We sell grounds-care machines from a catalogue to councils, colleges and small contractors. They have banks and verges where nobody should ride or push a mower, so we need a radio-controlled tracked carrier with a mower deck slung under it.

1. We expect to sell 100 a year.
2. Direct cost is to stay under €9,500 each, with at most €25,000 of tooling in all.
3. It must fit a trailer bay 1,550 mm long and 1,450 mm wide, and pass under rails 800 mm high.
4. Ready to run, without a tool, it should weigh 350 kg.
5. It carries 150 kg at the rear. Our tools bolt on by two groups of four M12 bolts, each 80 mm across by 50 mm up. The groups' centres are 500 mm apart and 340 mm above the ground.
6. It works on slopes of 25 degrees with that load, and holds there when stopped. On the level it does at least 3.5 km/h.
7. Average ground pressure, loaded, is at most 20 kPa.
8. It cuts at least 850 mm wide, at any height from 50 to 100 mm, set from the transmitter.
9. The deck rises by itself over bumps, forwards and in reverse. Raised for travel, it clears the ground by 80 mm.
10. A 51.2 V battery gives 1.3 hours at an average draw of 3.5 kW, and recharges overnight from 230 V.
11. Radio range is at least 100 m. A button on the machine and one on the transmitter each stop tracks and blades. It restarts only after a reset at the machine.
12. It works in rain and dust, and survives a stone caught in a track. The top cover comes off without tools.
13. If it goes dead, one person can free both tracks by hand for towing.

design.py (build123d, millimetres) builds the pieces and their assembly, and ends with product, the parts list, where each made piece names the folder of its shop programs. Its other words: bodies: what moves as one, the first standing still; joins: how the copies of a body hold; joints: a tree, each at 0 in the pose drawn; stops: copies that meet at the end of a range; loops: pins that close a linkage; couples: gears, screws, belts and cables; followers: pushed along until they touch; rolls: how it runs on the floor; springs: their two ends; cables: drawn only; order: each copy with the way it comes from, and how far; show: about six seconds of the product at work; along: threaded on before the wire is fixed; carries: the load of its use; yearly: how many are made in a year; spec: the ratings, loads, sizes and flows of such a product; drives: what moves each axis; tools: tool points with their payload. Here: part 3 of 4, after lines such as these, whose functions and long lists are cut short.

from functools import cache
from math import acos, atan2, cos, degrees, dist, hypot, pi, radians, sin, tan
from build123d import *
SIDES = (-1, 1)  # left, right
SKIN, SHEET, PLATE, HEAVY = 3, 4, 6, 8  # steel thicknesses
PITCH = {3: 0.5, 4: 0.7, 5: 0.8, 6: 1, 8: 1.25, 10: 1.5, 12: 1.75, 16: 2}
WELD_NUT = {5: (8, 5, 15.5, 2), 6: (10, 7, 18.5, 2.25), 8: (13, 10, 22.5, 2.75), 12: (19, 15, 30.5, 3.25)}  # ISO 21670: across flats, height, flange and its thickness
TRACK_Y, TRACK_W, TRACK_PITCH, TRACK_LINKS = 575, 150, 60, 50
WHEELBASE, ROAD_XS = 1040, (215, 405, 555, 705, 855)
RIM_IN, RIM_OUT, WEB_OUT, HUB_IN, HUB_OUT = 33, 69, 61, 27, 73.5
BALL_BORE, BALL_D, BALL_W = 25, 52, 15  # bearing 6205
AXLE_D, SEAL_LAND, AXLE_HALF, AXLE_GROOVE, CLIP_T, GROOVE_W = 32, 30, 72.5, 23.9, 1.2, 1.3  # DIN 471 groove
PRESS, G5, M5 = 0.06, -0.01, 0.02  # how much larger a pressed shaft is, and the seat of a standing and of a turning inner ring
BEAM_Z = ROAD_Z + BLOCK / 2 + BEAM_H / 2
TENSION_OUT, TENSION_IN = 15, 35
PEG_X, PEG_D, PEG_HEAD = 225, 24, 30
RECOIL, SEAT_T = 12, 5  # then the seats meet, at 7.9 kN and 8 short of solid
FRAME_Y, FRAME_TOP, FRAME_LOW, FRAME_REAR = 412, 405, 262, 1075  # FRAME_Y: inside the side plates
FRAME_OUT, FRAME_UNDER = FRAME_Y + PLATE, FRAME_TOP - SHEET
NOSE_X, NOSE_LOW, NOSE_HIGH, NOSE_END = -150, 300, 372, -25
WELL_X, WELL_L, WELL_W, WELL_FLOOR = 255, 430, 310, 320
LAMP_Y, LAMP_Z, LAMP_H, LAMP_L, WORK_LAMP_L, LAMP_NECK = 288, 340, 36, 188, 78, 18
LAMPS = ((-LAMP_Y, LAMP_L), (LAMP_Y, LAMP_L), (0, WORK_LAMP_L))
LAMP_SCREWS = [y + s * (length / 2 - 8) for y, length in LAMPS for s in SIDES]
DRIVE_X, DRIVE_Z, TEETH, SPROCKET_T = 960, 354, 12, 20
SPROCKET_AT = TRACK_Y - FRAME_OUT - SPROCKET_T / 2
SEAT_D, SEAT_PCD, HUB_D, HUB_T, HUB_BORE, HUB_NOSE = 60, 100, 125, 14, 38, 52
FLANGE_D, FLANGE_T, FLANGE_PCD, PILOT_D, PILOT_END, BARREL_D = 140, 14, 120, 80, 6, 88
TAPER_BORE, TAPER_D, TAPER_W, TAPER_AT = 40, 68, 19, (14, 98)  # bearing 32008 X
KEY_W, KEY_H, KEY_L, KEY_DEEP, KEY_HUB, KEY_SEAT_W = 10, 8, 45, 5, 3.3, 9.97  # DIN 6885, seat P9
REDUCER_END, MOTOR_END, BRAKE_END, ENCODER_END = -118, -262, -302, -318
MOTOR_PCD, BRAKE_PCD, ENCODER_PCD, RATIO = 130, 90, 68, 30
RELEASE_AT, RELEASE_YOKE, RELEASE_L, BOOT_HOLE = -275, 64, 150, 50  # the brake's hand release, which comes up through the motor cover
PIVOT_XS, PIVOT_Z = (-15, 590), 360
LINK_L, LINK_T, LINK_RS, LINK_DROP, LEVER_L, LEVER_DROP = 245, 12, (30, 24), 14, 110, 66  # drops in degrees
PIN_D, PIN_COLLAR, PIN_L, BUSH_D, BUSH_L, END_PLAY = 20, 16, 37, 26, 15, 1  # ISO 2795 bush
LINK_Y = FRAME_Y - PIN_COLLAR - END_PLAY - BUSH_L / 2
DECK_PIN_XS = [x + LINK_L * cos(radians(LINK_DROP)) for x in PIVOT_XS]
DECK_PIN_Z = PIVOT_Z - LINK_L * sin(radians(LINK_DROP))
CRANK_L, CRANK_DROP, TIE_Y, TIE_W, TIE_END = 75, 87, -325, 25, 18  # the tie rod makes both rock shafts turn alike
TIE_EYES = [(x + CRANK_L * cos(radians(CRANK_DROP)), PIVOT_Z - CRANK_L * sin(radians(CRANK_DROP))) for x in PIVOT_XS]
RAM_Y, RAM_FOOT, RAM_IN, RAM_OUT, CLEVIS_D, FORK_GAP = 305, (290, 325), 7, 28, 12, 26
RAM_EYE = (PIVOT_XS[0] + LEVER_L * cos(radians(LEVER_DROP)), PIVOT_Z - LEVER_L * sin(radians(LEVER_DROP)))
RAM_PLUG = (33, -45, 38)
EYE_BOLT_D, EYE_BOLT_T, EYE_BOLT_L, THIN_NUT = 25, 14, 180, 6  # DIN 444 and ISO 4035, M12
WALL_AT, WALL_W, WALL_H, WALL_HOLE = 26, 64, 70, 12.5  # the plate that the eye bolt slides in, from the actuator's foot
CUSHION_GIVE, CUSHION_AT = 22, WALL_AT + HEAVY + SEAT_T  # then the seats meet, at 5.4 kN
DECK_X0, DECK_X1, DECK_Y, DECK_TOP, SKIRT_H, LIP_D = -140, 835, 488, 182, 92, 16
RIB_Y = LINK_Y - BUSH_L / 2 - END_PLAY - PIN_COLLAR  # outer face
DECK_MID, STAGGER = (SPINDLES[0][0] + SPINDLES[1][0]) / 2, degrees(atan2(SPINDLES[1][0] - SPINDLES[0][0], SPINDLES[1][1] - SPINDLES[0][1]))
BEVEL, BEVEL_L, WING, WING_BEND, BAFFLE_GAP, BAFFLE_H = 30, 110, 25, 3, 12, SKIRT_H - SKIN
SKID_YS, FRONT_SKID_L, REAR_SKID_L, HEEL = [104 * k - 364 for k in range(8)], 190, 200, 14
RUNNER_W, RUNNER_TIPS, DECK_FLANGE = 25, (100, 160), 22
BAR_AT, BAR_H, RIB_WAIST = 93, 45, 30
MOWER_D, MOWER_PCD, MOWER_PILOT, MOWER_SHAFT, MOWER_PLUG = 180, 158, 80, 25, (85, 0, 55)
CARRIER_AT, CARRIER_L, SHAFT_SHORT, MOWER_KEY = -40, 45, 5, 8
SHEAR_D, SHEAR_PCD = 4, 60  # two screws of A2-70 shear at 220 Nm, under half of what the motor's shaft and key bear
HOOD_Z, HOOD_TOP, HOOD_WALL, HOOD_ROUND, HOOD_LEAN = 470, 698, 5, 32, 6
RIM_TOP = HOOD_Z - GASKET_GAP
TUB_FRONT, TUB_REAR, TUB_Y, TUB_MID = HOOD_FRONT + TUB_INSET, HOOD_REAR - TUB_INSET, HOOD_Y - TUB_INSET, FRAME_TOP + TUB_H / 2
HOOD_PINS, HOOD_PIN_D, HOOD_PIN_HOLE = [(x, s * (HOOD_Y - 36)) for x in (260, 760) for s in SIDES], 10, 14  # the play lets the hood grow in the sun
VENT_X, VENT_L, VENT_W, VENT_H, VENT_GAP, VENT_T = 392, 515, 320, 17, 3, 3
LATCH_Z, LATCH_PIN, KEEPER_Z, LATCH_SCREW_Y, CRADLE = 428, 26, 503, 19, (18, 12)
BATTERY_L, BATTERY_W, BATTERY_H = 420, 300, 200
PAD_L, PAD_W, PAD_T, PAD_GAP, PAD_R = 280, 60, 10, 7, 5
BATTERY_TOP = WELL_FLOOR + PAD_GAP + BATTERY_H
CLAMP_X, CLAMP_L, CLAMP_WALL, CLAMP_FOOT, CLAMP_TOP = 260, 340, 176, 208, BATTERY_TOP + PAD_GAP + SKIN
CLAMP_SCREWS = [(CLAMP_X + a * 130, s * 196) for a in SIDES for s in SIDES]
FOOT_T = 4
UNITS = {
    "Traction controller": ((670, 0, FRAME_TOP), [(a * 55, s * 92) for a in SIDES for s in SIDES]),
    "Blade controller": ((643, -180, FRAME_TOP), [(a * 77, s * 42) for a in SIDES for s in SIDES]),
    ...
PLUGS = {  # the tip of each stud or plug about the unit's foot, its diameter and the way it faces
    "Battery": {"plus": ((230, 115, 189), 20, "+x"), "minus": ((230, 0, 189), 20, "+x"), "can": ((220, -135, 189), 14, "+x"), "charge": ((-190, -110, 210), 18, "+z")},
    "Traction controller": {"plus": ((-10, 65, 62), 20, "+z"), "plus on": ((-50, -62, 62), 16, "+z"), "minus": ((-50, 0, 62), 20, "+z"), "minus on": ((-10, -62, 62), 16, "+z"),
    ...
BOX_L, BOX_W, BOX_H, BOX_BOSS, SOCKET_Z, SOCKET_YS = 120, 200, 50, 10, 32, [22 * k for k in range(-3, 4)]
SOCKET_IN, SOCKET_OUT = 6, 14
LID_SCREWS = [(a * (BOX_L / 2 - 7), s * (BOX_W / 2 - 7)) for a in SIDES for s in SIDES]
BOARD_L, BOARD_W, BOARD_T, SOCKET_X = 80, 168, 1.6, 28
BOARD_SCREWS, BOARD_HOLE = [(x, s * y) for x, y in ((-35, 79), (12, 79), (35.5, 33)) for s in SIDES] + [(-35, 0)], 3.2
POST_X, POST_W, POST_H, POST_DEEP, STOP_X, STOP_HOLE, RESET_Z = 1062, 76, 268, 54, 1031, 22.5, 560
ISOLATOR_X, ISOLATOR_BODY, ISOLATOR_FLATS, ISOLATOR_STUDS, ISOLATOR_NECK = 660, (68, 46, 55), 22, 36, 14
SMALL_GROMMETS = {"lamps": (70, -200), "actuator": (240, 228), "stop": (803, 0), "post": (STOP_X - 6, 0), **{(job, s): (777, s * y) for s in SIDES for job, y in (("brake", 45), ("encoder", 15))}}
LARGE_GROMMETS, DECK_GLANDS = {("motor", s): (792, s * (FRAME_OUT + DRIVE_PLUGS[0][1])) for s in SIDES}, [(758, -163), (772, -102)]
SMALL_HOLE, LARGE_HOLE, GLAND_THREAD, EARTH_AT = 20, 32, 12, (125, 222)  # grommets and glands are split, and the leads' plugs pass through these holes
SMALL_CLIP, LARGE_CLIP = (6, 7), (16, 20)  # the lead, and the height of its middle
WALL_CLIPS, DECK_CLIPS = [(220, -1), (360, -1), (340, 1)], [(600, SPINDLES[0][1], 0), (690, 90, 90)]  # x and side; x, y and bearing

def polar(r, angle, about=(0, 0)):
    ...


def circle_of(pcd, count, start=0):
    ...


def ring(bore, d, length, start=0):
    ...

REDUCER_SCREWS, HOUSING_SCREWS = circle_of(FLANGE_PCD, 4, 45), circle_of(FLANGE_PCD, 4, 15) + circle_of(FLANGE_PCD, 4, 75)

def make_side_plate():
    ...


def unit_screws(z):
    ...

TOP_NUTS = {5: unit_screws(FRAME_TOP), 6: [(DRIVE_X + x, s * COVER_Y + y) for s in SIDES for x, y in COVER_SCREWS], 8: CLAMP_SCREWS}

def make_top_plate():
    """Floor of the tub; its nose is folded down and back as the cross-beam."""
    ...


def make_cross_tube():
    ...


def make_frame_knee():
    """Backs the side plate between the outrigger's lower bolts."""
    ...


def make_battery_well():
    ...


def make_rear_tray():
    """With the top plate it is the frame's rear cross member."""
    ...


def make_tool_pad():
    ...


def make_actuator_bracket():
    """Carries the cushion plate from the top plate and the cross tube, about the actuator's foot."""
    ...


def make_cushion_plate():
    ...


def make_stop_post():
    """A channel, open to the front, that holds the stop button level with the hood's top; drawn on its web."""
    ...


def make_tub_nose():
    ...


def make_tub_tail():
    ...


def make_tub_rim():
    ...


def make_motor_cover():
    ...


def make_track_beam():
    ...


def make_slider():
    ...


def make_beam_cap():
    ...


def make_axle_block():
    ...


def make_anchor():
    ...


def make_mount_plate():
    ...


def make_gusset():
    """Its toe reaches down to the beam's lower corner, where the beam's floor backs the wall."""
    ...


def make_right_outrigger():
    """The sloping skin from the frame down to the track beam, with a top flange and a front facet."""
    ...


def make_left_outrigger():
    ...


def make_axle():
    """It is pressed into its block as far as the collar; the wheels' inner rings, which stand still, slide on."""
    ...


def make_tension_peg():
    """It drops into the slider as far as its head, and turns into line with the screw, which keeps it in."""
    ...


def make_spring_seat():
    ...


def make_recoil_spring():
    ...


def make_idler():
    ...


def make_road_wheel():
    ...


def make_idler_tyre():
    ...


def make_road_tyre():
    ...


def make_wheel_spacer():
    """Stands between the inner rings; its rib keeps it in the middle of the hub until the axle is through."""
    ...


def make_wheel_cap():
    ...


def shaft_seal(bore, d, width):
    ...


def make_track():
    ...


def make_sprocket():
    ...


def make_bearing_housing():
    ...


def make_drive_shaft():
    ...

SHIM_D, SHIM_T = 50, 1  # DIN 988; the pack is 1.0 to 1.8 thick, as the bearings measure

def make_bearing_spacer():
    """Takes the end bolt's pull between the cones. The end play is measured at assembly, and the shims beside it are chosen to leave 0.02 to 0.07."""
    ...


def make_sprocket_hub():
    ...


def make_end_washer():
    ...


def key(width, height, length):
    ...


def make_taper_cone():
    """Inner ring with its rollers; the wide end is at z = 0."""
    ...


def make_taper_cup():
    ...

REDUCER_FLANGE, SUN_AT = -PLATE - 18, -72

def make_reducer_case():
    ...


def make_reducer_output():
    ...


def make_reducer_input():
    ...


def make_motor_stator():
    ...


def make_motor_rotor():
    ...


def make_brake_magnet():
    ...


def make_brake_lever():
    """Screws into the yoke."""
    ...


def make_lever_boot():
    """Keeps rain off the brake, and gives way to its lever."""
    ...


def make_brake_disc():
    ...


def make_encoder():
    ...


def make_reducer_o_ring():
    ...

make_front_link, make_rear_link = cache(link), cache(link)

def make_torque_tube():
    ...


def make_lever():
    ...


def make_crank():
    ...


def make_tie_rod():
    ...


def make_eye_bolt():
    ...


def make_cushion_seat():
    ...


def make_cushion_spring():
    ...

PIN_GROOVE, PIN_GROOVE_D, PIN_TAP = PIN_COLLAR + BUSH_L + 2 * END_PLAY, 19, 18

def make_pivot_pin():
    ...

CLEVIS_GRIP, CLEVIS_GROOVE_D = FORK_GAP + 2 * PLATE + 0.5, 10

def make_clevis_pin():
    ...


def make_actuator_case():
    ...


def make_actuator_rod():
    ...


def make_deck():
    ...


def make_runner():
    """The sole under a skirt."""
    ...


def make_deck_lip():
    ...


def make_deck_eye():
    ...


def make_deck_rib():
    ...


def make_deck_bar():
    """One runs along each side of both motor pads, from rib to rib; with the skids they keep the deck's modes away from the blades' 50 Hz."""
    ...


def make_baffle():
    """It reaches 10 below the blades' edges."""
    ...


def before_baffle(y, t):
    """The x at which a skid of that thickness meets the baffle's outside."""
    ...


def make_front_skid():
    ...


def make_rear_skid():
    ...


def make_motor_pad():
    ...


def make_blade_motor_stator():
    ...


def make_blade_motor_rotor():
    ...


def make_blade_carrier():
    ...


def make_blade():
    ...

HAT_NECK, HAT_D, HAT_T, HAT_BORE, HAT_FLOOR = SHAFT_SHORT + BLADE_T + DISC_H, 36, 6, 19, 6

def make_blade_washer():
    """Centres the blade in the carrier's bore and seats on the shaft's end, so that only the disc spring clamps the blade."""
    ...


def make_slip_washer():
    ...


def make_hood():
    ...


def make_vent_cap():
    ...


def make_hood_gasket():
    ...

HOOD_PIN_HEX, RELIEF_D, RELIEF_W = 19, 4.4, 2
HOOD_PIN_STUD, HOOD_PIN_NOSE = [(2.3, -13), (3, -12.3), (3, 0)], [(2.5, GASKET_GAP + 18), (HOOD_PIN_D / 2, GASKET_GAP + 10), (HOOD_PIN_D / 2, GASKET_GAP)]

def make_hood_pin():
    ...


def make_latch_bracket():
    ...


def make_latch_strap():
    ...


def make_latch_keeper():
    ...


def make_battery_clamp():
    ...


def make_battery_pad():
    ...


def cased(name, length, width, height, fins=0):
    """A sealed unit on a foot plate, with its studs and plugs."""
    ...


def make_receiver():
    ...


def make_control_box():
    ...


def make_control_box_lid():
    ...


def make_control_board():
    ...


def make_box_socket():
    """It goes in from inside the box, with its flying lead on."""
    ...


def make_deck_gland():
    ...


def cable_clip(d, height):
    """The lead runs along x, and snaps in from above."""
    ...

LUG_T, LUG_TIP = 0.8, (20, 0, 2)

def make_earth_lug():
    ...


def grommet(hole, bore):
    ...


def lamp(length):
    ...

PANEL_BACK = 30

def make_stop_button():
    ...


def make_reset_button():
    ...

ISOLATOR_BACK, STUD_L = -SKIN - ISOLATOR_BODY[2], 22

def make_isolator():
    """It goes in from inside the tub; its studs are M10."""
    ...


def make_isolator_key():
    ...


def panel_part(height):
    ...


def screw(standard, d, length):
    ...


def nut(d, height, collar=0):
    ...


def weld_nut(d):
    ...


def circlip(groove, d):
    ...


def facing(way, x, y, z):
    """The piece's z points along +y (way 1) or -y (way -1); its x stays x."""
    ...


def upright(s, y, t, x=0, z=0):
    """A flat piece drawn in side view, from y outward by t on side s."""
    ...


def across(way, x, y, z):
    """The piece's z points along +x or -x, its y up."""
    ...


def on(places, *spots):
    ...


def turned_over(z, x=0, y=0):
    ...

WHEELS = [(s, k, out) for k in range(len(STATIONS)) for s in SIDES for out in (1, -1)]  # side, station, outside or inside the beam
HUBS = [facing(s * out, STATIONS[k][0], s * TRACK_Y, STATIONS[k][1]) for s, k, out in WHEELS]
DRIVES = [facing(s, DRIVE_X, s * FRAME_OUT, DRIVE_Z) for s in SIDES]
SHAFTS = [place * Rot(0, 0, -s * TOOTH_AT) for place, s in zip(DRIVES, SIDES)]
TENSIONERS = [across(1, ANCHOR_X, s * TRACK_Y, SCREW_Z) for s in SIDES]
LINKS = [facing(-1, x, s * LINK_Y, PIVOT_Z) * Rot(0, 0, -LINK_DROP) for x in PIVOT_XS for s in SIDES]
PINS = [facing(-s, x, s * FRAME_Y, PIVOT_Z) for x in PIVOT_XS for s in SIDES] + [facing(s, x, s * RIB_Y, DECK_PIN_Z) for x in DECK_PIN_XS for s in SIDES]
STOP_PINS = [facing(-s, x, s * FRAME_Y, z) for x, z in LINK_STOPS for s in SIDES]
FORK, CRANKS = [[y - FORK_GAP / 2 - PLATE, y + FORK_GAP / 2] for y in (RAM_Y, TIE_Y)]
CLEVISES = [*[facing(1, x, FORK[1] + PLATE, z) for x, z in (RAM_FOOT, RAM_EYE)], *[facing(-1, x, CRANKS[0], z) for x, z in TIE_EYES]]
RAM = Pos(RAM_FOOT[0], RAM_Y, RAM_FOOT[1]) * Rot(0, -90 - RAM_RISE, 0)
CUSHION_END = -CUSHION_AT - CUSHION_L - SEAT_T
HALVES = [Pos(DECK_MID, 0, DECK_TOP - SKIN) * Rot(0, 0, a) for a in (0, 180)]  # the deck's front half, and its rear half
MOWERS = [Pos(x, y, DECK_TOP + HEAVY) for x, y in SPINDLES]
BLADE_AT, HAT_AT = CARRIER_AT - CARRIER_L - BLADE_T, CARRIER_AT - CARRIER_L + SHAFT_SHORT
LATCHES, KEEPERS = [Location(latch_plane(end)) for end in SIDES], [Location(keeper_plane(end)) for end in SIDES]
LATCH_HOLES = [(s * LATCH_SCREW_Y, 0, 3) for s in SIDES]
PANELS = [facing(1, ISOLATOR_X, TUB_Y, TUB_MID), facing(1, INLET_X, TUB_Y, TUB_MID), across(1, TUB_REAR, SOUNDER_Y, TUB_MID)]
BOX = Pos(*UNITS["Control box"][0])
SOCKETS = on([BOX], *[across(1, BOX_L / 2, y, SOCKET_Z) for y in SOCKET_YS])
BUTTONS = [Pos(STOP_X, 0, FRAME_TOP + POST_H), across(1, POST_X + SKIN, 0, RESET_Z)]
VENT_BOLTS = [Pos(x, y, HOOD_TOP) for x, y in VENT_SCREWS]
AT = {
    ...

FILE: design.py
    "Sprocket bolt": on(SHAFTS, *[(*p, SPROCKET_AT + SPROCKET_T) for p in circle_of(SEAT_PCD, 6)]),
    "Reducer screw": on(DRIVES, *REDUCER_SCREWS), "Housing screw": on(DRIVES, *[(*p, FLANGE_T) for p in HOUSING_SCREWS]),
    "Motor screw": on(DRIVES, *[turned_over(REDUCER_END - 12, *p) for p in circle_of(MOTOR_PCD, 4, 45)]),
    "Brake screw": on(DRIVES, *[turned_over(BRAKE_END, *p) for p in circle_of(BRAKE_PCD, 3)]),
    "Encoder screw": on(DRIVES, *[turned_over(BRAKE_END - 3, *p) for p in circle_of(ENCODER_PCD, 2, 90)]),

    "Front link": LINKS[:2], "Rear link": LINKS[2:], "Torque tube": [facing(-1, x, 0, PIVOT_Z) for x in PIVOT_XS],
    "Crank": [upright(1, y, PLATE, x, PIVOT_Z) * Rot(0, 0, -CRANK_DROP) for x in PIVOT_XS for y in CRANKS], "Tie rod": [facing(-1, TIE_EYES[0][0], TIE_Y, TIE_EYES[0][1])],
    "Lever": [upright(1, y, PLATE, PIVOT_XS[0], PIVOT_Z) * Rot(0, 0, -LEVER_DROP) for y in FORK],
    "Pivot pin": PINS + STOP_PINS, "Pivot bush": on(PINS, (0, 0, PIN_COLLAR + END_PLAY)), "Pivot bolt": on(PINS + STOP_PINS, turned_over(-PLATE)), "Pivot circlip": on(PINS[4:], (0, 0, PIN_GROOVE + 0.05)),
    "Clevis pin": CLEVISES, "Clevis clip": on(CLEVISES, (0, 0, -CLEVIS_GRIP - CLIP_T - 0.05)), "Actuator case": [RAM], "Actuator rod": [RAM],
    "Eye bolt": [RAM], "Cushion seat": on([RAM], turned_over(SEAT_T - CUSHION_AT), (0, 0, CUSHION_END)), "Cushion spring": on([RAM], turned_over(-CUSHION_AT)),
    "Cushion nut": on([RAM], (0, 0, -WALL_AT), (0, 0, THIN_NUT - WALL_AT), turned_over(CUSHION_END), turned_over(CUSHION_END - THIN_NUT)),

    "Deck": [Pos(Z=DECK_TOP)], "Deck lip": [facing(-1, DECK_X0 - LIP_D / 2, 0, DECK_TOP - SKIN / 2)], "Deck eye": [facing(-1, -95, 0, DECK_TOP)],
    "Deck rib": [upright(s, RIB_Y - PLATE, PLATE, 0, DECK_TOP) for s in SIDES],
    "Baffle": on(HALVES, (0, 0, -BAFFLE_H)), "Runner": [Pos(0, s * (DECK_Y + SKIN - RUNNER_W / 2), DECK_TOP) for s in SIDES],
    "Front skid": on(HALVES[:1], *[facing(-1, before_baffle(y, SHEET), y, 0) for y in SKID_YS]), "Rear skid": on(HALVES[1:], *[facing(-1, before_baffle(y, PLATE), y, 0) for y in SKID_YS]),
    "Deck bar": on(HALVES, Location(Plane(((BAR_AT + SHEET / 2) / -cos(radians(STAGGER)), 0, SKIN), polar(1, 90 - STAGGER), polar(1, -STAGGER)))),
    "Large clip": [Pos(x, y, DECK_TOP) * Rot(0, 0, bearing) for x, y, bearing in DECK_CLIPS],
    "Motor pad": on(MOWERS, (0, 0, -HEAVY)), "Blade motor stator": MOWERS, "Blade motor rotor": MOWERS,
    "Blade motor bolt": on(MOWERS, *[(*p, 12) for p in circle_of(MOWER_PCD, 4, 45)]),
    "Blade carrier": on(MOWERS, (0, 0, CARRIER_AT)), "Blade": on(MOWERS, (0, 0, BLADE_AT)),
    "Slip washer": on(MOWERS, turned_over(BLADE_AT)), "Blade washer": on(MOWERS, turned_over(HAT_AT)), "Blade bolt": on(MOWERS, turned_over(HAT_AT - HAT_FLOOR)),
    "Shear screw": on(MOWERS, *[turned_over(BLADE_AT, *p) for p in circle_of(SHEAR_PCD, 2, 90)]),

    "Hood pin": [Pos(x, y, RIM_TOP) for x, y in HOOD_PINS], "Hood pin nut": [turned_over(RIM_TOP - SHEET, *p) for p in HOOD_PINS],
    "Vent cap": [Pos(VENT_X, 0, HOOD_TOP + VENT_GAP)], "Vent spacer": VENT_BOLTS,
    "Vent screw": on(VENT_BOLTS, (0, 0, VENT_GAP + VENT_H)), "Vent washer": on(VENT_BOLTS, turned_over(-HOOD_WALL)), "Vent nut": on(VENT_BOLTS, turned_over(-HOOD_WALL - 1.6)),
    "Latch bracket": LATCHES, "Latch strap": LATCHES, "Latch screw": on(LATCHES, *LATCH_HOLES), "Latch keeper": KEEPERS, "Keeper screw": on(KEEPERS, *LATCH_HOLES),
    "Keeper washer": on(KEEPERS, *[turned_over(-HOOD_WALL, x) for x, _, _ in LATCH_HOLES]), "Keeper nut": on(KEEPERS, *[turned_over(-HOOD_WALL - 1, x) for x, _, _ in LATCH_HOLES]),

    "Battery": [Pos(WELL_X, 0, WELL_FLOOR + PAD_GAP)],
    "Battery pad": [Pos(x, 0, z) for z in (WELL_FLOOR, BATTERY_TOP + PAD_GAP - PAD_T) for x in (UNITS["Charger"][0][0], UNITS["Receiver"][0][0])],
    "Clamp bolt": [Pos(x, y, FRAME_TOP + SKIN) for x, y in CLAMP_SCREWS],
    **{name: [Pos(*foot)] for name, (foot, _) in UNITS.items()},
    **{name: [Pos(*p, z + FOOT_T) for p in unit_screws(z)] for name, z in (("Lower unit screw", FRAME_TOP), ("Upper unit screw", CLAMP_TOP))},
    "Control board": on([BOX], (0, 0, BOX_BOSS)), "Board screw": on([BOX], *[(*p, BOX_BOSS + BOARD_T) for p in BOARD_SCREWS]),
    "Control box lid": on([BOX], (0, 0, BOX_H)), "Lid screw": on([BOX], *[(*p, BOX_H + FOOT_T) for p in LID_SCREWS]),
    "Box socket": SOCKETS, "Socket nut": SOCKETS,
    "Deck gland": [turned_over(FRAME_UNDER, *p) for p in DECK_GLANDS], "Deck gland nut": [Pos(*p, FRAME_TOP) for p in DECK_GLANDS],
    "Earth stud": [turned_over(FRAME_UNDER, *EARTH_AT)], "Earth nut": [Pos(*EARTH_AT, FRAME_TOP)], "Earth lug": [Pos(*EARTH_AT, FRAME_TOP + 5.2)], "Earth lock nut": [Pos(*EARTH_AT, FRAME_TOP + 5.2 + LUG_T)],
    "Small grommet": [Pos(x, y, FRAME_TOP) for x, y in SMALL_GROMMETS.values()], "Large grommet": [Pos(x, y, FRAME_TOP) for x, y in LARGE_GROMMETS.values()],
    "Amber lamp": [across(-1, NOSE_X, y, LAMP_Z) for y, _ in LAMPS[:2]], "Work lamp": [across(-1, NOSE_X, 0, LAMP_Z)],
    "Lamp screw": [across(-1, NOSE_X - 7, y, LAMP_Z) for y in LAMP_SCREWS],
    "Stop button": BUTTONS[:1], "Reset button": BUTTONS[1:], "Stop button nut": on(BUTTONS, turned_over(-SKIN)),
    "Isolator": PANELS[:1], "Isolator key": PANELS[:1], "Charge inlet": PANELS[1:2], "Sounder": PANELS[2:], "Panel nut": PANELS[:1] + on(PANELS[1:], turned_over(-SKIN)),
}

SCREWS = {  # standard, thread, length; those without a lock nut go in with threadlocker
    "Cover screw": ("ISO7380", 6, 12), "Frame bolt": ("ISO4017", 12, 30), "Inner frame bolt": ("ISO4017", 12, 30), "Tension screw": ("ISO4017", 16, 280),
    "End bolt": ("ISO4017", 12, 30), "Sprocket bolt": ("ISO4017", 10, 30), "Reducer screw": ("ISO4762", 8, 20), "Housing screw": ("ISO4762", 8, 35), "Motor screw": ("ISO4762", 8, 25),
    "Brake screw": ("ISO4762", 5, 50), "Encoder screw": ("ISO4762", 3, 8), "Pivot bolt": ("ISO4017", 10, 20), "Blade motor bolt": ("ISO4762", 8, 20),
    "Blade bolt": ("ISO4762", 12, 30), "Shear screw": ("ISO4762", SHEAR_D, 16), "Vent screw": ("ISO7380", 6, 35), "Latch screw": ("ISO7380", 5, 12),
    "Keeper screw": ("ISO7380", 5, 16), "Clamp bolt": ("ISO4762", 8, 16), "Lower unit screw": ("ISO4762", 5, 16), "Upper unit screw": ("ISO4762", 5, 12),
    "Board screw": ("ISO4762", 3, 8), "Lid screw": ("ISO4762", 4, 12), "Lamp screw": ("ISO7380", 4, 12), "Earth stud": ("ISO4017", 6, 20),
}
WELD_NUTS = {**{f"Plate nut M{d}": d for d in TOP_NUTS}, "Latch nut": 5, "Clamp nut": 5, "Tool nut": 12, "Mount nut": 12}


def placed(name, piece=None):
    piece = piece or screw(*SCREWS[name])
    return [place * piece for place in AT[name]]


if __name__ == "__main__":
    assembly = Compound(children=[
        *placed("Top plate", make_top_plate()),  # Top plate
        *placed("Side plate", make_side_plate()),  # Side plate
        *placed("Cross tube", make_cross_tube()),  # Cross tube
        *placed("Frame knee", make_frame_knee()),  # Frame knee
        *placed("Plate nut M5", weld_nut(5)),  # Plate nut M5
        *placed("Plate nut M6", weld_nut(6)),  # Plate nut M6
        *placed("Plate nut M8", weld_nut(8)),  # Plate nut M8
        *placed("Latch nut", weld_nut(5)),  # Latch nut
        *placed("Tool nut", weld_nut(12)),  # Tool nut
        *placed("Battery well", make_battery_well()),  # Battery well
        *placed("Rear tray", make_rear_tray()),  # Rear tray
        *placed("Tool pad", make_tool_pad()),  # Tool pad
        *placed("Actuator bracket", make_actuator_bracket()),  # Actuator bracket
        *placed("Cushion plate", make_cushion_plate()),  # Cushion plate
        *placed("Stop post", make_stop_post()),  # Stop post
        *placed("Tub nose", make_tub_nose()),  # Tub nose
        *placed("Tub tail", make_tub_tail()),  # Tub tail
        *placed("Tub rim", make_tub_rim()),  # Tub rim
        *placed("Motor cover", make_motor_cover()),  # Motor cover
        *placed("Cover screw"),  # Cover screw
        *placed("Track beam", make_track_beam()),  # Track beam
        *placed("Slider", make_slider()),  # Slider
        *placed("Beam cap", make_beam_cap()),  # Beam cap
        *placed("Axle block", make_axle_block()),  # Axle block
        *placed("Axle", make_axle()),  # Axle
        *placed("Anchor", make_anchor()),  # Anchor
        *placed("Mount plate", make_mount_plate()),  # Mount plate
        *placed("Mount nut", weld_nut(12)),  # Mount nut
        *placed("Gusset", make_gusset()),  # Gusset
        *placed("Left outrigger", make_left_outrigger()),  # Left outrigger
        *placed("Right outrigger", make_right_outrigger()),  # Right outrigger
        *placed("Frame bolt"),  # Frame bolt
        *placed("Frame nut", nut(12, 10.8, 3.6)),  # Frame nut
        *placed("Inner frame bolt"),  # Inner frame bolt
        *placed("Tension peg", make_tension_peg()),  # Tension peg
        *placed("Tension screw"),  # Tension screw
        *placed("Tension washer", ring(17, 30, 3)),  # Tension washer
        *placed("Spring seat", make_spring_seat()),  # Spring seat
        *placed("Recoil spring", make_recoil_spring()),  # Recoil spring
        *placed("Tension nut", nut(16, 8)),  # Tension nut
        *placed("Track", make_track()),  # Track
        *placed("Idler", make_idler()),  # Idler
        *placed("Idler tyre", make_idler_tyre()),  # Idler tyre
        *placed("Road wheel", make_road_wheel()),  # Road wheel
        *placed("Road tyre", make_road_tyre()),  # Road tyre
        *placed("Wheel bearing inner", ring(BALL_BORE, 33.6, BALL_W)),  # Wheel bearing inner
        *placed("Wheel bearing outer", ring(33.7, BALL_D, BALL_W)),  # Wheel bearing outer
        *placed("Wheel spacer", make_wheel_spacer()),  # Wheel spacer
        *placed("Wheel seal", shaft_seal(SEAL_LAND, BALL_D + 0.2, 5)),  # Wheel seal
        *placed("Wheel circlip", circlip(AXLE_GROOVE, 30)),  # Wheel circlip
        *placed("Wheel cap", make_wheel_cap()),  # Wheel cap
        *placed("Bearing housing", make_bearing_housing()),  # Bearing housing
        *placed("Drive shaft", make_drive_shaft()),  # Drive shaft
        *placed("Bearing spacer", make_bearing_spacer()),  # Bearing spacer
        *placed("Bearing shim", ring(TAPER_BORE + 0.1, SHIM_D, SHIM_T)),  # Bearing shim
        *placed("Taper cone", make_taper_cone()),  # Taper cone
        *placed("Taper cup", make_taper_cup()),  # Taper cup
        *placed("Hub seal", shaft_seal(HUB_NOSE, TAPER_D + 0.2, 8)),  # Hub seal
        *placed("Drive key", key(KEY_W, KEY_H, KEY_L)),  # Drive key
        *placed("Sprocket hub", make_sprocket_hub()),  # Sprocket hub
        *placed("Sprocket", make_sprocket()),  # Sprocket
        *placed("Sprocket bolt"),  # Sprocket bolt
        *placed("End washer", make_end_washer()),  # End washer
        *placed("End bolt"),  # End bolt
        *placed("Reducer screw"),  # Reducer screw
        *placed("Housing screw"),  # Housing screw
        *placed("Reducer case", make_reducer_case()),  # Reducer case
        *placed("Reducer output", make_reducer_output()),  # Reducer output
        *placed("Reducer input", make_reducer_input()),  # Reducer input
        *placed("Reducer O-ring", make_reducer_o_ring()),  # Reducer O-ring
        *placed("Motor stator", make_motor_stator()),  # Motor stator
        *placed("Motor rotor", make_motor_rotor()),  # Motor rotor
        *placed("Motor screw"),  # Motor screw
        *placed("Brake magnet", make_brake_magnet()),  # Brake magnet
        *placed("Brake lever", make_brake_lever()),  # Brake lever
        *placed("Lever boot", make_lever_boot()),  # Lever boot
        *placed("Brake disc", make_brake_disc()),  # Brake disc
        *placed("Brake screw"),  # Brake screw
        *placed("Encoder", make_encoder()),  # Encoder
        *placed("Encoder screw"),  # Encoder screw
        *placed("Front link", make_front_link()),  # Front link
        *placed("Rear link", make_rear_link()),  # Rear link
        *placed("Torque tube", make_torque_tube()),  # Torque tube
        *placed("Lever", make_lever()),  # Lever
        *placed("Crank", make_crank()),  # Crank
        *placed("Tie rod", make_tie_rod()),  # Tie rod
        *placed("Pivot pin", make_pivot_pin()),  # Pivot pin
        *placed("Pivot bush", ring(PIN_D, BUSH_D + PRESS, BUSH_L)),  # Pivot bush
        *placed("Pivot bolt"),  # Pivot bolt
        *placed("Pivot circlip", circlip(PIN_D - 1, 25)),  # Pivot circlip
        *placed("Actuator case", make_actuator_case()),  # Actuator case
        *placed("Actuator rod", make_actuator_rod()),  # Actuator rod
        *placed("Eye bolt", make_eye_bolt()),  # Eye bolt
        *placed("Cushion seat", make_cushion_seat()),  # Cushion seat
        *placed("Cushion spring", make_cushion_spring()),  # Cushion spring
        *placed("Cushion nut", nut(12, THIN_NUT)),  # Cushion nut
        *placed("Clevis pin", make_clevis_pin()),  # Clevis pin

        *placed("Clevis clip", circlip(10, 20)),  # Clevis clip
        *placed("Deck", make_deck()),  # Deck
        *placed("Deck lip", make_deck_lip()),  # Deck lip
        *placed("Deck eye", make_deck_eye()),  # Deck eye
        *placed("Deck rib", make_deck_rib()),  # Deck rib
        *placed("Baffle", make_baffle()),  # Baffle
        *placed("Front skid", make_front_skid()),  # Front skid
        *placed("Rear skid", make_rear_skid()),  # Rear skid
        *placed("Runner", make_runner()),  # Runner
        *placed("Deck bar", make_deck_bar()),  # Deck bar
        *placed("Motor pad", make_motor_pad()),  # Motor pad
        *placed("Blade motor stator", make_blade_motor_stator()),  # Blade motor stator
        *placed("Blade motor rotor", make_blade_motor_rotor()),  # Blade motor rotor
        *placed("Blade motor bolt"),  # Blade motor bolt
        *placed("Blade carrier", make_blade_carrier()),  # Blade carrier
        *placed("Blade", make_blade()),  # Blade
        *placed("Slip washer", make_slip_washer()),  # Slip washer
        *placed("Blade washer", make_blade_washer()),  # Blade washer
        *placed("Blade bolt"),  # Blade bolt
        *placed("Shear screw"),  # Shear screw
        *placed("Hood", make_hood()),  # Hood
        *placed("Hood gasket", make_hood_gasket()),  # Hood gasket
        *placed("Hood pin", make_hood_pin()),  # Hood pin
        *placed("Vent cap", make_vent_cap()),  # Vent cap
        *placed("Vent spacer", ring(6.4, 18, VENT_GAP + VENT_H - VENT_T)),  # Vent spacer
        *placed("Vent screw"),  # Vent screw
        *placed("Vent washer", ring(6.4, 12, 1.6)),  # Vent washer
        *placed("Vent nut", nut(6, 5.2, 1.8)),  # Vent nut
        *placed("Hood pin nut", nut(6, 5.2, 1.8)),  # Hood pin nut
        *placed("Latch bracket", make_latch_bracket()),  # Latch bracket
        *placed("Latch strap", make_latch_strap()),  # Latch strap
        *placed("Latch screw"),  # Latch screw
        *placed("Latch keeper", make_latch_keeper()),  # Latch keeper
        *placed("Keeper screw"),  # Keeper screw
        *placed("Keeper nut", nut(5, 4.7, 1.5)),  # Keeper nut
        *placed("Keeper washer", ring(5.3, 10, 1)),  # Keeper washer
        *placed("Battery", cased("Battery", BATTERY_L, BATTERY_W, BATTERY_H)),  # Battery
        *placed("Battery pad", make_battery_pad()),  # Battery pad
        *placed("Battery clamp", make_battery_clamp()),  # Battery clamp
        *placed("Clamp nut", weld_nut(5)),  # Clamp nut
        *placed("Clamp bolt"),  # Clamp bolt
        *placed("Traction controller", cased("Traction controller", 140, 168, 52)),  # Traction controller
        *placed("Blade controller", cased("Blade controller", 136, 100, 52)),  # Blade controller
        *placed("Contactor", cased("Contactor", 56, 76, 60)),  # Contactor
        *placed("Fuse", cased("Fuse", 40, 110, 40)),  # Fuse
        *placed("Blade fuse", cased("Blade fuse", 34, 96, 32)),  # Blade fuse
        *placed("Charge fuse", cased("Charge fuse", 50, 22, 24)),  # Charge fuse
        *placed("Auxiliary fuse", cased("Auxiliary fuse", 50, 22, 24)),  # Auxiliary fuse
        *placed("Converter", cased("Converter", 56, 100, 32)),  # Converter
        *placed("Charger", cased("Charger", 116, 200, 62, fins=8)),  # Charger
        *placed("Safety relay", cased("Safety relay", 120, 44, 54)),  # Safety relay
        *placed("Receiver", make_receiver()),  # Receiver
        *placed("Lower unit screw"),  # Lower unit screw
        *placed("Upper unit screw"),  # Upper unit screw
        *placed("Control box", make_control_box()),  # Control box
        *placed("Control board", make_control_board()),  # Control board
        *placed("Board screw"),  # Board screw
        *placed("Control box lid", make_control_box_lid()),  # Control box lid
        *placed("Lid screw"),  # Lid screw
        *placed("Box socket", make_box_socket()),  # Box socket
        *placed("Socket nut", nut(12, 4)),  # Socket nut
        *placed("Deck gland", make_deck_gland()),  # Deck gland
        *placed("Deck gland nut", nut(LARGE_HOLE, 5)),  # Deck gland nut
        *placed("Earth stud"),  # Earth stud
        *placed("Earth nut", nut(6, 5.2)),  # Earth nut
        *placed("Earth lug", make_earth_lug()),  # Earth lug
        *placed("Earth lock nut", nut(6, 5.2, 1.8)),  # Earth lock nut
        *placed("Small grommet", grommet(SMALL_HOLE, 6.5)),  # Small grommet
        *placed("Large grommet", grommet(LARGE_HOLE, 22)),  # Large grommet
        *placed("Small clip", cable_clip(*SMALL_CLIP)),  # Small clip
        *placed("Large clip", cable_clip(*LARGE_CLIP)),  # Large clip
        *placed("Amber lamp", lamp(LAMP_L)),  # Amber lamp
        *placed("Work lamp", lamp(WORK_LAMP_L)),  # Work lamp
        *placed("Lamp screw"),  # Lamp screw
        *placed("Stop button", make_stop_button()),  # Stop button
        *placed("Reset button", make_reset_button()),  # Reset button
        *placed("Stop button nut", nut(22, 5)),  # Stop button nut
        *placed("Isolator", make_isolator()),  # Isolator
        *placed("Isolator key", make_isolator_key()),  # Isolator key
        *placed("Charge inlet", panel_part(16)),  # Charge inlet
        *placed("Sounder", panel_part(10)),  # Sounder
        *placed("Panel nut", nut(24, 5)),  # Panel nut
    ])


# ---------------------------------------------------------------- the product
def copies(name, *numbers):
    return [f"{name}-{k}" for k in numbers or range(1, len(AT[name]) + 1)]


def share(index, count, *names):
    """The copies that fall to one of count like units: a side, a wheel, a blade."""
    return [c for name in names for n in [len(AT[name]) // count] for c in copies(name)[index * n:(index + 1) * n]]


def xyz(v):
    return [round(c, 4) + 0.0 for c in v]


def thread(male, d, start, end, at=(0, 0), pitch=None):
    return {"male": male, "d": d, "pitch": pitch or PITCH[d], "from": [*at, start], "to": [*at, end]}


BLACK, ZINC, YELLOW, DARK, DUSTY = "#202226 paint", "zinc steel", "#fbc400 plastic", "#2c2d31 plastic", "#4c4d4f rubber"
S355, C45, CRMO = "structural steel S355", "steel C45", "alloy steel 42CrMo4"  # the last comes quenched and tempered
MADE = {
    **{name: (S355, BLACK) for name in (
        "Top plate", "Side plate", "Cross tube", "Battery well", "Rear tray", "Tool pad", "Actuator bracket", "Tub nose", "Tub tail", "Tub rim", "Motor cover", "Track beam", "Slider", "Beam cap",
        "Axle block", "Anchor", "Mount plate", "Gusset", "Left outrigger", "Right outrigger", "Front link", "Rear link", "Torque tube", "Lever", "Deck", "Deck lip", "Deck eye", "Deck rib", "Baffle",
        "Motor pad", "Battery clamp", "Frame knee", "Cushion plate", "Stop post", "Crank", "Tie rod", "Front skid", "Rear skid", "Runner", "Deck bar")},
    **{name: (C45, ZINC) for name in ("Axle", "Tension peg", "Spring seat", "Blade carrier", "Hood pin", "Cushion seat", "Blade washer")},
    **{name: (CRMO, ZINC) for name in ("Drive shaft", "Sprocket hub")},
    **{name: ("stainless steel 303", "stainless steel") for name in ("Pivot pin", "Clevis pin")},
    "End washer": (S355, ZINC), "Bearing spacer": (S355, "steel"), "Bearing housing": ("aluminium 6061-T6", BLACK), "Wheel spacer": ("aluminium 6061-T6", "aluminium"),
    "Recoil spring": ("spring steel", BLACK), "Cushion spring": ("spring steel", BLACK),
    "Sprocket": ("wear steel 450 HB", "#3a3c40 paint"), "Blade": ("wear steel 450 HB", BLACK),
    "Idler": ("aluminium A356", "#3b3c41 paint"), "Road wheel": ("aluminium A356", "#3b3c41 paint"), "Idler tyre": ("rubber NR", "#38393b rubber"), "Road tyre": ("rubber NR", "#38393b rubber"),
    "Hood": ("HDPE", YELLOW), "Vent cap": ("ASA", DARK), "Control board": ("FR4", "green plastic"),
    "Hood gasket": ("foam", "black rubber"), "Battery pad": ("foam", "black rubber"),  # cellular EPDM: the gasket of a soft grade, which 320 N squeeze
}
STANDARD = {
    **{name: f"{standard} M{d}x{length}" for name, (standard, d, length) in SCREWS.items()},
    "Frame nut": "ISO7040 M12", "Tension washer": "ISO7089 M16", "Tension nut": "ISO4035 M16", "Cushion nut": "ISO4035 M12", "Vent washer": "ISO7089 M6", "Vent nut": "ISO7040 M6",
    "Earth nut": "ISO4032 M6", "Earth lock nut": "ISO7040 M6", "Keeper washer": "ISO7089 M5",
    "Hood pin nut": "ISO7040 M6", "Keeper nut": "ISO7040 M5", "Clevis clip": "DIN6799 10", "Reducer O-ring": "ORING 80x1.5",
}
REDUCER = "planetary reducer 30:1, size 115, keyed hollow output, 310 Nm rated, 620 Nm peak"
MOTOR = "brushless motor 48 V 2.2 kW, 3000 rpm, 7 Nm rated, 22 Nm peak, with temperature sensor, IP67"
BRAKE = "spring-applied holding brake 48 V 25 W, size 08, 12 Nm, with latching hand release"
MOWER = "brushless deck motor 48 V 1.6 kW, 3000 rpm, 5 Nm rated, 12 Nm peak, with Hall sensors, IP67"
ACTUATOR = "linear actuator 12 V 36 W, 4800 N rated, 6000 N peak, 2.5 mm/s, 35 mm stroke, self-locking, with end switches and potentiometer"
BALL, TAPER = "sealed ball bearing 6205-2RS C3, 25 x 52 x 15", "taper roller bearing 32008 X, 40 x 68 x 19"
ISOLATOR = "battery isolator switch 48 V 350 A, M10 studs, with removable key"
LATCH, ENCLOSURE = "rubber draw latch with T handle, 200 N pull", "sealed enclosure IP67 with mounting flanges, 200 x 120 x 54"
BOUGHT = {  # name as sold, material, finish, grams
    "Track": ("rubber track belt 150 x 60 x 50 with steel cords and cores", "rubber", DUSTY, 12000),
    **{name: (f"flanged weld nut ISO 21670 M{d}", "mild steel S235", BLACK, round(d ** 2.5 / 16)) for name, d in WELD_NUTS.items()},
    "Wheel bearing inner": (BALL, "bearing steel 100Cr6", "steel", 55), "Wheel bearing outer": (BALL, "bearing steel 100Cr6", "steel", 75),
    "Wheel seal": ("shaft seal 30 x 52 x 5 NBR", "rubber NBR", "black rubber", 10), "Hub seal": ("shaft seal with dust lip 52 x 68 x 8 NBR", "rubber NBR", "black rubber", 25),
    "Wheel circlip": ("circlip DIN 471 25 x 1.2", "spring steel", "blackened steel", 2), "Pivot circlip": ("circlip DIN 471 20 x 1.2", "spring steel", "blackened steel", 1),
    "Wheel cap": ("snap-in cap 52", "LDPE", DARK, 6), "Drive key": ("parallel key DIN 6885 A 10 x 8 x 45", CRMO, "steel", 27), "Pivot bush": ("sintered bronze bush 20 x 26 x 15", "sintered bronze", "bronze", 22),
    "Taper cone": (TAPER, "bearing steel 100Cr6", "steel", 190), "Taper cup": (TAPER, "bearing steel 100Cr6", "steel", 80),
    "Reducer case": (REDUCER, "steel", "#55585e paint", 4800), "Reducer output": (REDUCER, "steel", "steel", 1700), "Reducer input": (REDUCER, "steel", "steel", 1000),
    "Motor stator": (MOTOR, "aluminium", "#55585e paint", 5600), "Motor rotor": (MOTOR, "steel", "steel", 2400),
    "Brake magnet": (BRAKE, "steel", ZINC, 1380), "Brake lever": (BRAKE, "steel", ZINC, 65), "Lever boot": ("rubber lever boot for a 10 mm rod and a 50 mm hole", "rubber EPDM", "black rubber", 10), "Brake disc": (BRAKE, "steel", "steel", 150), "Encoder": ("magnetic encoder 5 V, 1024 counts", "aluminium", DARK, 110),
    "Blade motor stator": (MOWER, "aluminium", BLACK, 4000), "Blade motor rotor": (MOWER, "steel", "steel", 2200),
    "Actuator case": (ACTUATOR, "aluminium", BLACK, 2000), "Actuator rod": (ACTUATOR, "stainless steel 304", "stainless steel", 400),
    "Eye bolt": ("eye bolt DIN 444 LB M12 x 180, 8.8", "bolt steel 23MnB4", ZINC, 170), "Slip washer": ("disc spring DIN 2093 B 50, 50 x 25.4 x 2", "spring steel", "blackened steel", 23),
    "Bearing shim": ("shim rings DIN 988 40 x 50, a pack chosen from 1.0 to 1.8", "steel", "steel", 6),
    "Vent spacer": ("spacer sleeve 6.4 x 18 x 17", "PA6", DARK, 4),
    "Latch bracket": (LATCH, "steel", BLACK, 35), "Latch strap": (LATCH, "rubber EPDM", "black rubber", 35), "Latch keeper": ("keeper for rubber draw latch", "steel", BLACK, 35),
    "Battery": ("sealed IP67 lithium iron phosphate battery 51.2 V 100 Ah, 300 A steady and 600 A for 10 s, with protection, thermistors and CAN", "aluminium", "#2f4f7f paint", 42000),
    "Traction controller": ("dual motor controller IP65, 48 V, 2 x 160 A peak, with two-channel enable input, brake outputs and CAN", "aluminium", "aluminium", 2200),
    "Blade controller": ("dual motor controller IP65, 48 V, 2 x 90 A peak, with two-channel enable input, braking contacts that short the windings without it, and CAN", "aluminium", "aluminium", 1200),
    "Contactor": ("sealed contactor 48 V 400 A with precharge and mirror contact, coil 12 V", "PBT-GF30", DARK, 600), "Fuse": ("fuse 300 A 80 V in a covered holder", "PBT-GF30", DARK, 220),
    "Blade fuse": ("fuse 150 A 80 V in a covered holder", "PBT-GF30", DARK, 150), "Charge fuse": ("fuse 20 A 80 V in a covered holder", "PBT-GF30", DARK, 30),
    "Auxiliary fuse": ("fuse 5 A 80 V in a covered holder", "PBT-GF30", DARK, 30), "Earth lug": ("ring terminal M6 for 1.5 mm2", "copper", "tin", 2),
    "Deck gland": ("split cable gland M32 x 1.5 with cord grip, for 14 to 17 mm", "PA6", DARK, 25), "Deck gland nut": ("split gland nut M32 x 1.5", "PA6", DARK, 5),
    "Box socket": ("sealed keyed panel socket M12, rear mounting, with flying lead", "brass", "nickel", 18), "Socket nut": ("panel nut M12 x 1", "brass", "nickel", 3),
    "Small clip": ("weld-on cable clip for 6 mm", "mild steel S235", BLACK, 6), "Large clip": ("weld-on cable clip for 16 mm", "mild steel S235", BLACK, 28),
    "Converter": ("potted DC converter 48 V to 12 V 10 A", "aluminium", "aluminium", 300), "Charger": ("sealed battery charger 230 V to 58 V 15 A, earthed, with thermal cut-out and a drive-inhibit contact", "aluminium", "aluminium", 2400),
    "Safety relay": ("sealed two-channel safety relay 12 V, with monitored reset, contactor feedback, three direct outputs of 6 A and one delayed 1.5 s", "PA6", "#e0c020 plastic", 320), "Receiver": ("sealed radio receiver 2.4 GHz 12 V, 150 m, with CAN and stop outputs, in a set with a hand transmitter that has a stop button and a deck height control", "ABS", DARK, 250),
    "Control box": (ENCLOSURE, "PC", "#b9bcc0 plastic", 260), "Control box lid": (ENCLOSURE, "PC", "#b9bcc0 plastic", 110),
    "Small grommet": ("slit grommet 6.5 x 20 x 4", "rubber EPDM", "black rubber", 3), "Large grommet": ("slit grommet 22 x 32 x 4", "rubber EPDM", "black rubber", 5),
    "Amber lamp": ("sealed amber LED lamp 12 V 3 W", "PC", "#ffc800 plastic", 70), "Work lamp": ("sealed white LED lamp 12 V 4 W", "PC", "#f4f1e4 plastic", 35),
    "Stop button": ("emergency stop button 22 mm, two break contacts", "PA6", "#c8201c plastic", 60), "Stop button nut": ("panel nut M22 x 1.5", "PA6", DARK, 2),
    "Reset button": ("sealed push button 22 mm, one make contact", "PA6", "#2050a0 plastic", 35),
    "Isolator": (ISOLATOR, "PA6-GF30", DARK, 300), "Isolator key": (ISOLATOR, "PA6-GF30", "#c8201c plastic", 15), "Charge inlet": ("sealed mains inlet 230 V with earth pin, 6.3 A fuse and cap", "PA6", "#2050a0 plastic", 40),
    "Sounder": ("panel sounder 12 V 0.5 W", "ABS", DARK, 25), "Panel nut": ("panel nut M24 x 1.5", "PA6", DARK, 2),
}
THREADS = {
    "Reducer case": [thread(False, 8, -PLATE, REDUCER_FLANGE, p) for p in REDUCER_SCREWS + HOUSING_SCREWS] + [thread(False, 8, REDUCER_END, REDUCER_END + 16, p) for p in circle_of(MOTOR_PCD, 4, 45)],
    "Motor stator": [thread(False, 5, MOTOR_END, MOTOR_END + 13, p) for p in circle_of(BRAKE_PCD, 3)],
    "Brake magnet": [thread(False, 3, BRAKE_END, BRAKE_END + 8, p) for p in circle_of(ENCODER_PCD, 2, 90)]
    + [{"male": False, "d": 8, "pitch": PITCH[8], "from": [0, s * RELEASE_YOKE, RELEASE_AT], "to": [0, s * (RELEASE_YOKE - 10), RELEASE_AT]} for s in SIDES],
    "Brake lever": [thread(True, 8, 0, -9)], "Eye bolt": [thread(True, 12, -EYE_BOLT_D / 2 - 1, -EYE_BOLT_L)], "Blade motor rotor": [thread(False, 12, HAT_AT, HAT_AT + 30)],
    "Control box": [thread(False, 3, BOX_BOSS, BOX_BOSS - 7, p) for p in BOARD_SCREWS] + [thread(False, 4, BOX_H, BOX_H - 12, p) for p in LID_SCREWS],
    **{name: [thread(False, d, 0, WELD_NUT[d][1])] for name, d in WELD_NUTS.items()},
    "Box socket": [thread(True, 12, -FOOT_T, SOCKET_OUT, pitch=1)], "Socket nut": [thread(False, 12, 0, 4, pitch=1)],
    "Deck gland": [thread(True, LARGE_HOLE, 0, -GLAND_THREAD, pitch=1.5)], "Deck gland nut": [thread(False, LARGE_HOLE, 0, 5, pitch=1.5)],
    "Stop button": [thread(True, 22, 0, -48, pitch=1.5)], "Stop button nut": [thread(False, 22, 0, 5, pitch=1.5)], "Panel nut": [thread(False, 24, 0, 5, pitch=1.5)],
    "Reset button": [thread(True, 22, 0, -PANEL_BACK, pitch=1.5)], "Isolator": [thread(True, 24, -SKIN, ISOLATOR_NECK, pitch=1.5)],
    **{name: [thread(True, 24, 0, -PANEL_BACK, pitch=1.5)] for name in ("Charge inlet", "Sounder")},
    "Tension peg": [{"male": False, "d": 16, "pitch": PITCH[16], "from": [PEG_HEAD / 2, 0, 0], "to": [-PEG_HEAD / 2, 0, 0]}],
    "Hood pin": [thread(True, 6, HOOD_PIN_STUD[0][1], -RELIEF_W)],
}
pieces = {
    **{name: {"folder": name.lower().replace(" ", "_"), "material": material, "finish": finish} for name, (material, finish) in MADE.items()},
    **{name: {"bought": bought} for name, bought in STANDARD.items()},
    **{name: {"bought": bought, "material": material, "finish": finish, "grams": grams} for name, (bought, material, finish, grams) in BOUGHT.items()},
}
for name, listed in THREADS.items():
    pieces[name]["threads"] = listed

X, Y, Z = [1, 0, 0], [0, 1, 0], [0, 0, 1]
HAND = {-1: "left", 1: "right"}
STATION_NAMES = ["front idler", "rear idler", *[f"road wheel {k + 1}" for k in range(len(ROAD_XS))]]
bodies, joints, joins, couples, drives, stops = {"frame": ["Top plate-1"]}, [], [], [], [], []


def joint(name, kind, base, parts, at, axis, **more):
    bodies[name] = parts
    joints.append({"name": name, "type": kind, "on": base, "moves": name, "at": xyz(at), "axis": xyz(axis), **more})


def join(how, piece, *others):
    joins.extend([other, piece, how] for other in others)


def wheel_parts(w):
    kind = "Idler" if w < 8 else "Road wheel"
    number = w + 1 if w < 8 else w - 7
    return f"{kind}-{number}", f"{kind.split()[0]} tyre-{number}"


DECK_WELDMENT = ("Deck", "Deck lip", "Deck eye", "Deck rib", "Deck bar", "Baffle", "Front skid", "Rear skid", "Runner", "Motor pad", "Large clip")
# The weld nuts are projection welded; all other welds are MIG
join("weld", "Top plate-1", *[c for d in TOP_NUTS for c in copies(f"Plate nut M{d}")])
join("weld", "Rear tray-1", *copies("Tool nut"))
join("weld", "Tub nose-1", *copies("Latch nut", 1, 2), "Tub tail-1", *copies("Small clip")[1:])
join("weld", "Tub tail-1", *copies("Latch nut", 3, 4))
join("weld", "Battery clamp-1", *copies("Clamp nut"))
join("weld", "Top plate-1", *copies("Side plate"), "Cross tube-1", "Battery well-1", "Rear tray-1", *copies("Actuator bracket"), "Tub nose-1", "Tub tail-1", "Stop post-1", "Small clip-1")
join("weld", "Rear tray-1", *copies("Side plate"), *copies("Tool pad"))
join("weld", "Cross tube-1", *copies("Side plate"), *copies("Frame knee"), *copies("Actuator bracket"))
join("weld", "Cushion plate-1", *copies("Actuator bracket"))
join("weld", "Tub rim-1", "Tub nose-1", "Tub tail-1")
join("weld", "Torque tube-1", *copies("Front link"), *copies("Lever"), *copies("Crank", 1, 2))
join("weld", "Torque tube-2", *copies("Rear link"), *copies("Crank", 3, 4))
join("weld", "Deck-1", *[c for name in DECK_WELDMENT[1:] for c in copies(name)])
join("weld", "Baffle-1", *copies("Front skid"))
join("weld", "Baffle-2", *copies("Rear skid"))
joins += [[bar, pad, "weld"] for bar in copies("Deck bar") for pad in copies("Motor pad")]
join("glue", "Tub rim-1", "Hood gasket-1")
join("glue", "Battery well-1", *copies("Battery pad", 1, 2))
join("glue", "Battery clamp-1", *copies("Battery pad", 3, 4))
join("snap", "Top plate-1", *copies("Small grommet"), *copies("Large grommet"))
joins += [[axle, block, "press"] for axle, block in zip(copies("Axle"), copies("Axle block"))]
joins += [[bush, link, "press"] for bush, link in zip(copies("Pivot bush"), 2 * (copies("Front link") + copies("Rear link")))]
joins += [[clip, pin, "snap"] for clip, pin in zip(copies("Pivot circlip") + copies("Clevis clip"), copies("Pivot pin")[4:8] + copies("Clevis pin"))]

for i, s in enumerate(SIDES):
    side, n, skin = HAND[s], i + 1, f"{HAND[s].title()} outrigger-1"
    join("weld", f"Track beam-{n}", f"Beam cap-{n + 2}", f"Anchor-{n}", *copies("Axle block")[4 + i::2], *copies("Gusset")[i::2], skin)
    join("weld", f"Mount plate-{n}", *copies("Gusset")[i::2], skin, *share(i, 2, "Mount nut"))
    join("weld", skin, *copies("Gusset")[i::2])
    join("weld", f"Side plate-{n}", f"Frame knee-{n}")
    join("weld", f"Beam cap-{n}", f"Slider-{n}", f"Axle block-{n}")
    join("weld", f"Beam cap-{n + 2}", f"Axle block-{n + 2}")
    join("press", f"Bearing housing-{n}", *share(i, 2, "Taper cup", "Hub seal"))
    join("press", f"Drive shaft-{n}", *share(i, 2, "Taper cone", "Drive key"))
    join("snap", f"Motor cover-{n}", f"Lever boot-{n}")

    joint(f"{side} slider", "slide", "frame", [f"{name}-{n}" for name in ("Slider", "Beam cap", "Axle block", "Axle", "Tension peg")], (PEG_X, s * TRACK_Y, BEAM_Z), X, range=[-TENSION_OUT, TENSION_IN])
    joint(f"{side} tension screw", "hinge", "frame", [f"Tension screw-{n}", f"Spring seat-{2 * n}", *share(i, 2, "Tension nut")], TENSIONERS[i].position, X,
          range=[-TENSION_IN * 360 / PITCH[16], TENSION_OUT * 360 / PITCH[16]])
    couples.append({"follows": f"{side} slider", "drive": f"{side} tension screw", "ratio": -PITCH[16] / 360, "between": [f"Tension peg-{n}", f"Tension screw-{n}"]})
    stops += [{"joint": f"{side} slider", "at": end, "between": [f"Tension peg-{n}", f"Track beam-{n}"]} for end in (-TENSION_OUT, TENSION_IN)]

    joint(f"{side} sprocket", "hinge", "frame", share(i, 2, "Sprocket", "Sprocket bolt", "Sprocket hub", "End washer", "End bolt", "Drive shaft", "Drive key", "Taper cone", "Bearing spacer", "Bearing shim", "Reducer output"),
          (DRIVE_X, s * TRACK_Y, DRIVE_Z), (0, -1, 0))
    joint(f"{side} rotor", "hinge", "frame", share(i, 2, "Motor rotor", "Reducer input", "Brake disc"), (DRIVE_X, s * (FRAME_OUT + REDUCER_END), DRIVE_Z), (0, -1, 0))
    couples.append({"follows": f"{side} rotor", "drive": f"{side} sprocket", "ratio": RATIO, "between": [f"Reducer input-{n}", f"Reducer output-{n}"], "unit": True})
    drives.append({"joint": f"{side} sprocket", "by": [f"Motor stator-{n}", f"Motor rotor-{n}"], "rated": 7 * RATIO * 0.9, "peak": 22 * RATIO * 0.9, "speed": 3000 * 6 / RATIO, "brake": True})

for w, (s, k, out) in enumerate(WHEELS):
    name, (core, rubber), n = f"{HAND[s]} {'outer' if out > 0 else 'inner'} {STATION_NAMES[k]}", wheel_parts(w), SIDES.index(s) + 1
    pressed, fixed = share(w, len(WHEELS), "Wheel bearing outer", "Wheel seal"), share(w, len(WHEELS), "Wheel bearing inner", "Wheel spacer", "Wheel circlip")
    joint(name, "hinge", "frame" if k else f"{HAND[s]} slider", [core, rubber, *pressed, f"Wheel cap-{w + 1}"], (HUBS[w] * Pos(Z=(RIM_IN + RIM_OUT) / 2)).position, (0, -1, 0))
    bodies["frame" if k else f"{HAND[s]} slider"] += fixed
    join("overmould", core, rubber)
    join("press", core, *pressed)
    join("snap", core, f"Wheel cap-{w + 1}")
    join("snap", f"Axle-{w // 2 + 1}", fixed[-1])
    couples.append({"follows": name, "drive": f"{HAND[s]} sprocket", "between": [rubber, f"Sprocket-{n}"], "belt": f"Track-{n}"})

joint("rock shaft", "hinge", "frame", [*copies("Front link"), "Torque tube-1", *copies("Lever"), *copies("Crank", 1, 2), *copies("Pivot bush", 1, 2, 5, 6), "Clevis pin-3", "Clevis clip-3"],
      (PIVOT_XS[0], 0, PIVOT_Z), Y)
joint("rear rock shaft", "hinge", "frame", [*copies("Rear link"), "Torque tube-2", *copies("Crank", 3, 4), *copies("Pivot bush", 3, 4, 7, 8), "Clevis pin-4", "Clevis clip-4"], (PIVOT_XS[1], 0, PIVOT_Z), Y)
TIE_PINS = [(x, TIE_Y, z) for x, z in TIE_EYES]
joint("tie rod", "hinge", "rock shaft", ["Tie rod-1"], TIE_PINS[0], Y)
joint("deck", "hinge", "rock shaft", [c for name in (*DECK_WELDMENT, "Blade motor stator", "Blade motor bolt", "Pivot circlip") for c in copies(name)] + copies("Pivot pin")[4:8] + copies("Pivot bolt")[4:8],
      (DECK_PIN_XS[0], 0, DECK_PIN_Z), Y)
joint("cushion", "slide", "frame", ["Eye bolt-1", "Cushion seat-2", *copies("Cushion nut"), "Clevis pin-1", "Clevis clip-1"], (RAM * Pos(Z=-WALL_AT)).position, RAM.z_axis.direction, range=[0, CUSHION_GIVE])
stops += [{"joint": "cushion", "at": 0, "between": ["Cushion nut-1", "Cushion plate-1"]}, {"joint": "cushion", "at": CUSHION_GIVE, "between": copies("Cushion seat", 2, 1)}]
joint("actuator", "hinge", "cushion", ["Actuator case-1"], RAM.position, Y)
joint("deck lift", "slide", "actuator", ["Actuator rod-1", "Clevis pin-2", "Clevis clip-2"], RAM.position, RAM.z_axis.direction, range=[-RAM_IN, RAM_OUT])
drives.append({"joint": "deck lift", "by": ["Actuator case-1", "Actuator rod-1"], "rated": 4800, "peak": 6000, "speed": 2.5, "brake": True})
loops = [{"between": ["deck lift", "rock shaft"], "at": xyz((RAM_EYE[0], RAM_Y, RAM_EYE[1])), "axis": Y}, {"between": ["tie rod", "rear rock shaft"], "at": xyz(TIE_PINS[1]), "axis": Y},
         {"between": ["rear rock shaft", "deck"], "at": xyz((DECK_PIN_XS[1], LINK_Y, DECK_PIN_Z)), "axis": Y}]
for i, s in enumerate(SIDES):
    side, n = HAND[s], i + 1
    joint(f"{side} blade", "hinge", "deck", share(i, 2, "Blade motor rotor", "Blade carrier", "Blade", "Slip washer", "Blade washer", "Blade bolt", "Shear screw"), MOWERS[i].position, Z)
    drives.append({"joint": f"{side} blade", "by": [f"Blade motor stator-{n}", f"Blade motor rotor-{n}"], "rated": 5, "peak": 12, "speed": 3000 * 6})
    joint(f"{('front', 'rear')[i]} latch", "hinge", "frame", [f"Latch strap-{n}"], (LATCHES[i] * Pos(Z=LATCH_PIN)).position, (0, s, 0), range=[0, 60], holds_by=[f"Latch strap-{n}", f"Latch keeper-{n}"])
joint("hood", "slide", "frame", [c for name in ("Hood", "Vent cap", "Vent spacer", "Vent screw", "Vent washer", "Vent nut", "Latch keeper", "Keeper screw", "Keeper washer", "Keeper nut") for c in copies(name)],
      (VENT_X, 0, HOOD_Z), Z, range=[0, 220], loose=True, after={"front latch": 60, "rear latch": 60})


# Supply rails
#   51.2 V, 300 A steady and 600 A for 10 s: battery > 300 A fuse > isolator > contactor > traction controller, in 70 mm2; on through a 150 A fuse to the blade controller, in 35 mm2;
#     minus runs back the same way. All four motors draw 175 A at their rating, 275 A with the blades at their peak, and 490 A with all at their peak.
#     The controllers are set to 170 A (traction) and 125 A (blades) steady, and to 320 A and 175 A for 10 s
#   12 V, 10 A: contactor's input > 5 A fuse > converter > control board > lamps, sounder, receiver and safety relay
#   12 V, 6 A, dead in a stop: a direct output of the safety relay > the board's two reversing relays, coils and contacts > lift actuator
#   58 V, 15 A: fused mains inlet > charger > 20 A fuse > the battery's charge socket; the inlet earths the charger, and the frame at a stud on bare metal
# Loads and inputs
#   track motors, 51 A rated and 160 A peak: traction controller, 18 mm cables (3 x 16 mm2 and the winding sensor)
#   brakes, 0.5 A, and encoders: the traction controller's brake outputs and feedback inputs, 6 mm cables
#   blade motors, 38 A rated and 90 A peak: blade controller, 16 mm cables (3 x 10 mm2 and Hall sensors), clipped to the deck and looped for its travel
#   lift actuator, 3 A, and its potentiometer: the board's two reversing relays and an analogue input; lamps and sounder: the board's switches
#   CAN: receiver > board > traction controller > blade controller > battery; the tilt sensor is on the board
#   stop button, radio stop and the charger's inhibit contact, which is open while mains is plugged in: two channels each into the safety relay.
#     Its direct outputs cut the lift and both controllers' enable inputs by wire: the tracks are braked, and the blades' windings are shorted, as they also are when a supply fails.
#     Its delayed output feeds the contactor's coil, without which the drives are dead and the brakes shut. It closes again only on the reset button, and only if the mirror contact has fallen back
def plug(unit, name):
    return tuple(AT[unit][0].position + Vector(PLUGS[unit][name][0]))


def cable(d, finish, *corners, ends_on="frame", riding=1):
    """Straights between the corners, and bends of a little over three diameters; the last corners ride on the body that it ends on."""
    line, r = [Vector(p) for p in corners], 3.2 * d
    ways = [(b - a).normalized() for a, b in zip(line, line[1:])]
    through = [["frame", xyz(line[0]), xyz(ways[0])]]
    for k, (p, a, b) in enumerate(zip(line[1:], ways, ways[1:]), 1):
        cut, body = r * tan(radians(a.get_angle(b)) / 2), ends_on if k >= len(line) - riding else "frame"
        through += [[body, xyz(p - a * cut), xyz(a)], [body, xyz(p + b * cut), xyz(b)]]
    return {"d": d, "finish": f"{finish} rubber", "through": through + [[ends_on, xyz(line[-1]), xyz(ways[-1])]]}


def level(point, z):
    return (*point[:2], z)


def arch(d, finish, a, b, z):
    return cable(d, finish, a, level(a, z), level(b, z), b)


SOCKET_AT = CLAMP_TOP + SOCKET_Z


def from_box(socket, x, *corners, **more):
    """From a socket in the control box's wall on to x."""
    start = tuple((SOCKETS[socket] * Pos(Z=SOCKET_OUT)).position)
    return cable(6, "black", start, (x, start[1], SOCKET_AT), *corners, **more)


def down_to(point, z):
    return level(point, z), point


TRACTION, BLADES = "Traction controller", "Blade controller"
ISOLATOR_IN, ISOLATOR_OUT = [(ISOLATOR_X + a * ISOLATOR_STUDS / 2, TUB_Y + ISOLATOR_BACK - STUD_L / 2, TUB_MID + 5) for a in SIDES]
LAMP_BACK, RAM_SOCKET = NOSE_X + 14, tuple((RAM * Pos(*RAM_PLUG)).position)
EARTH_LEAD = tuple((AT["Earth lug"][0] * Pos(*LUG_TIP)).position)
TERMINAL_Z, BUTTON_FOOT = plug("Battery", "plus")[2], FRAME_TOP + POST_H - 48
ALONG_WALL, UNDER_PLATE, ON_DECK = TUB_Y - SKIN - SMALL_CLIP[1], FRAME_UNDER - SMALL_CLIP[1], DECK_TOP + LARGE_CLIP[1]  # where clipped leads run
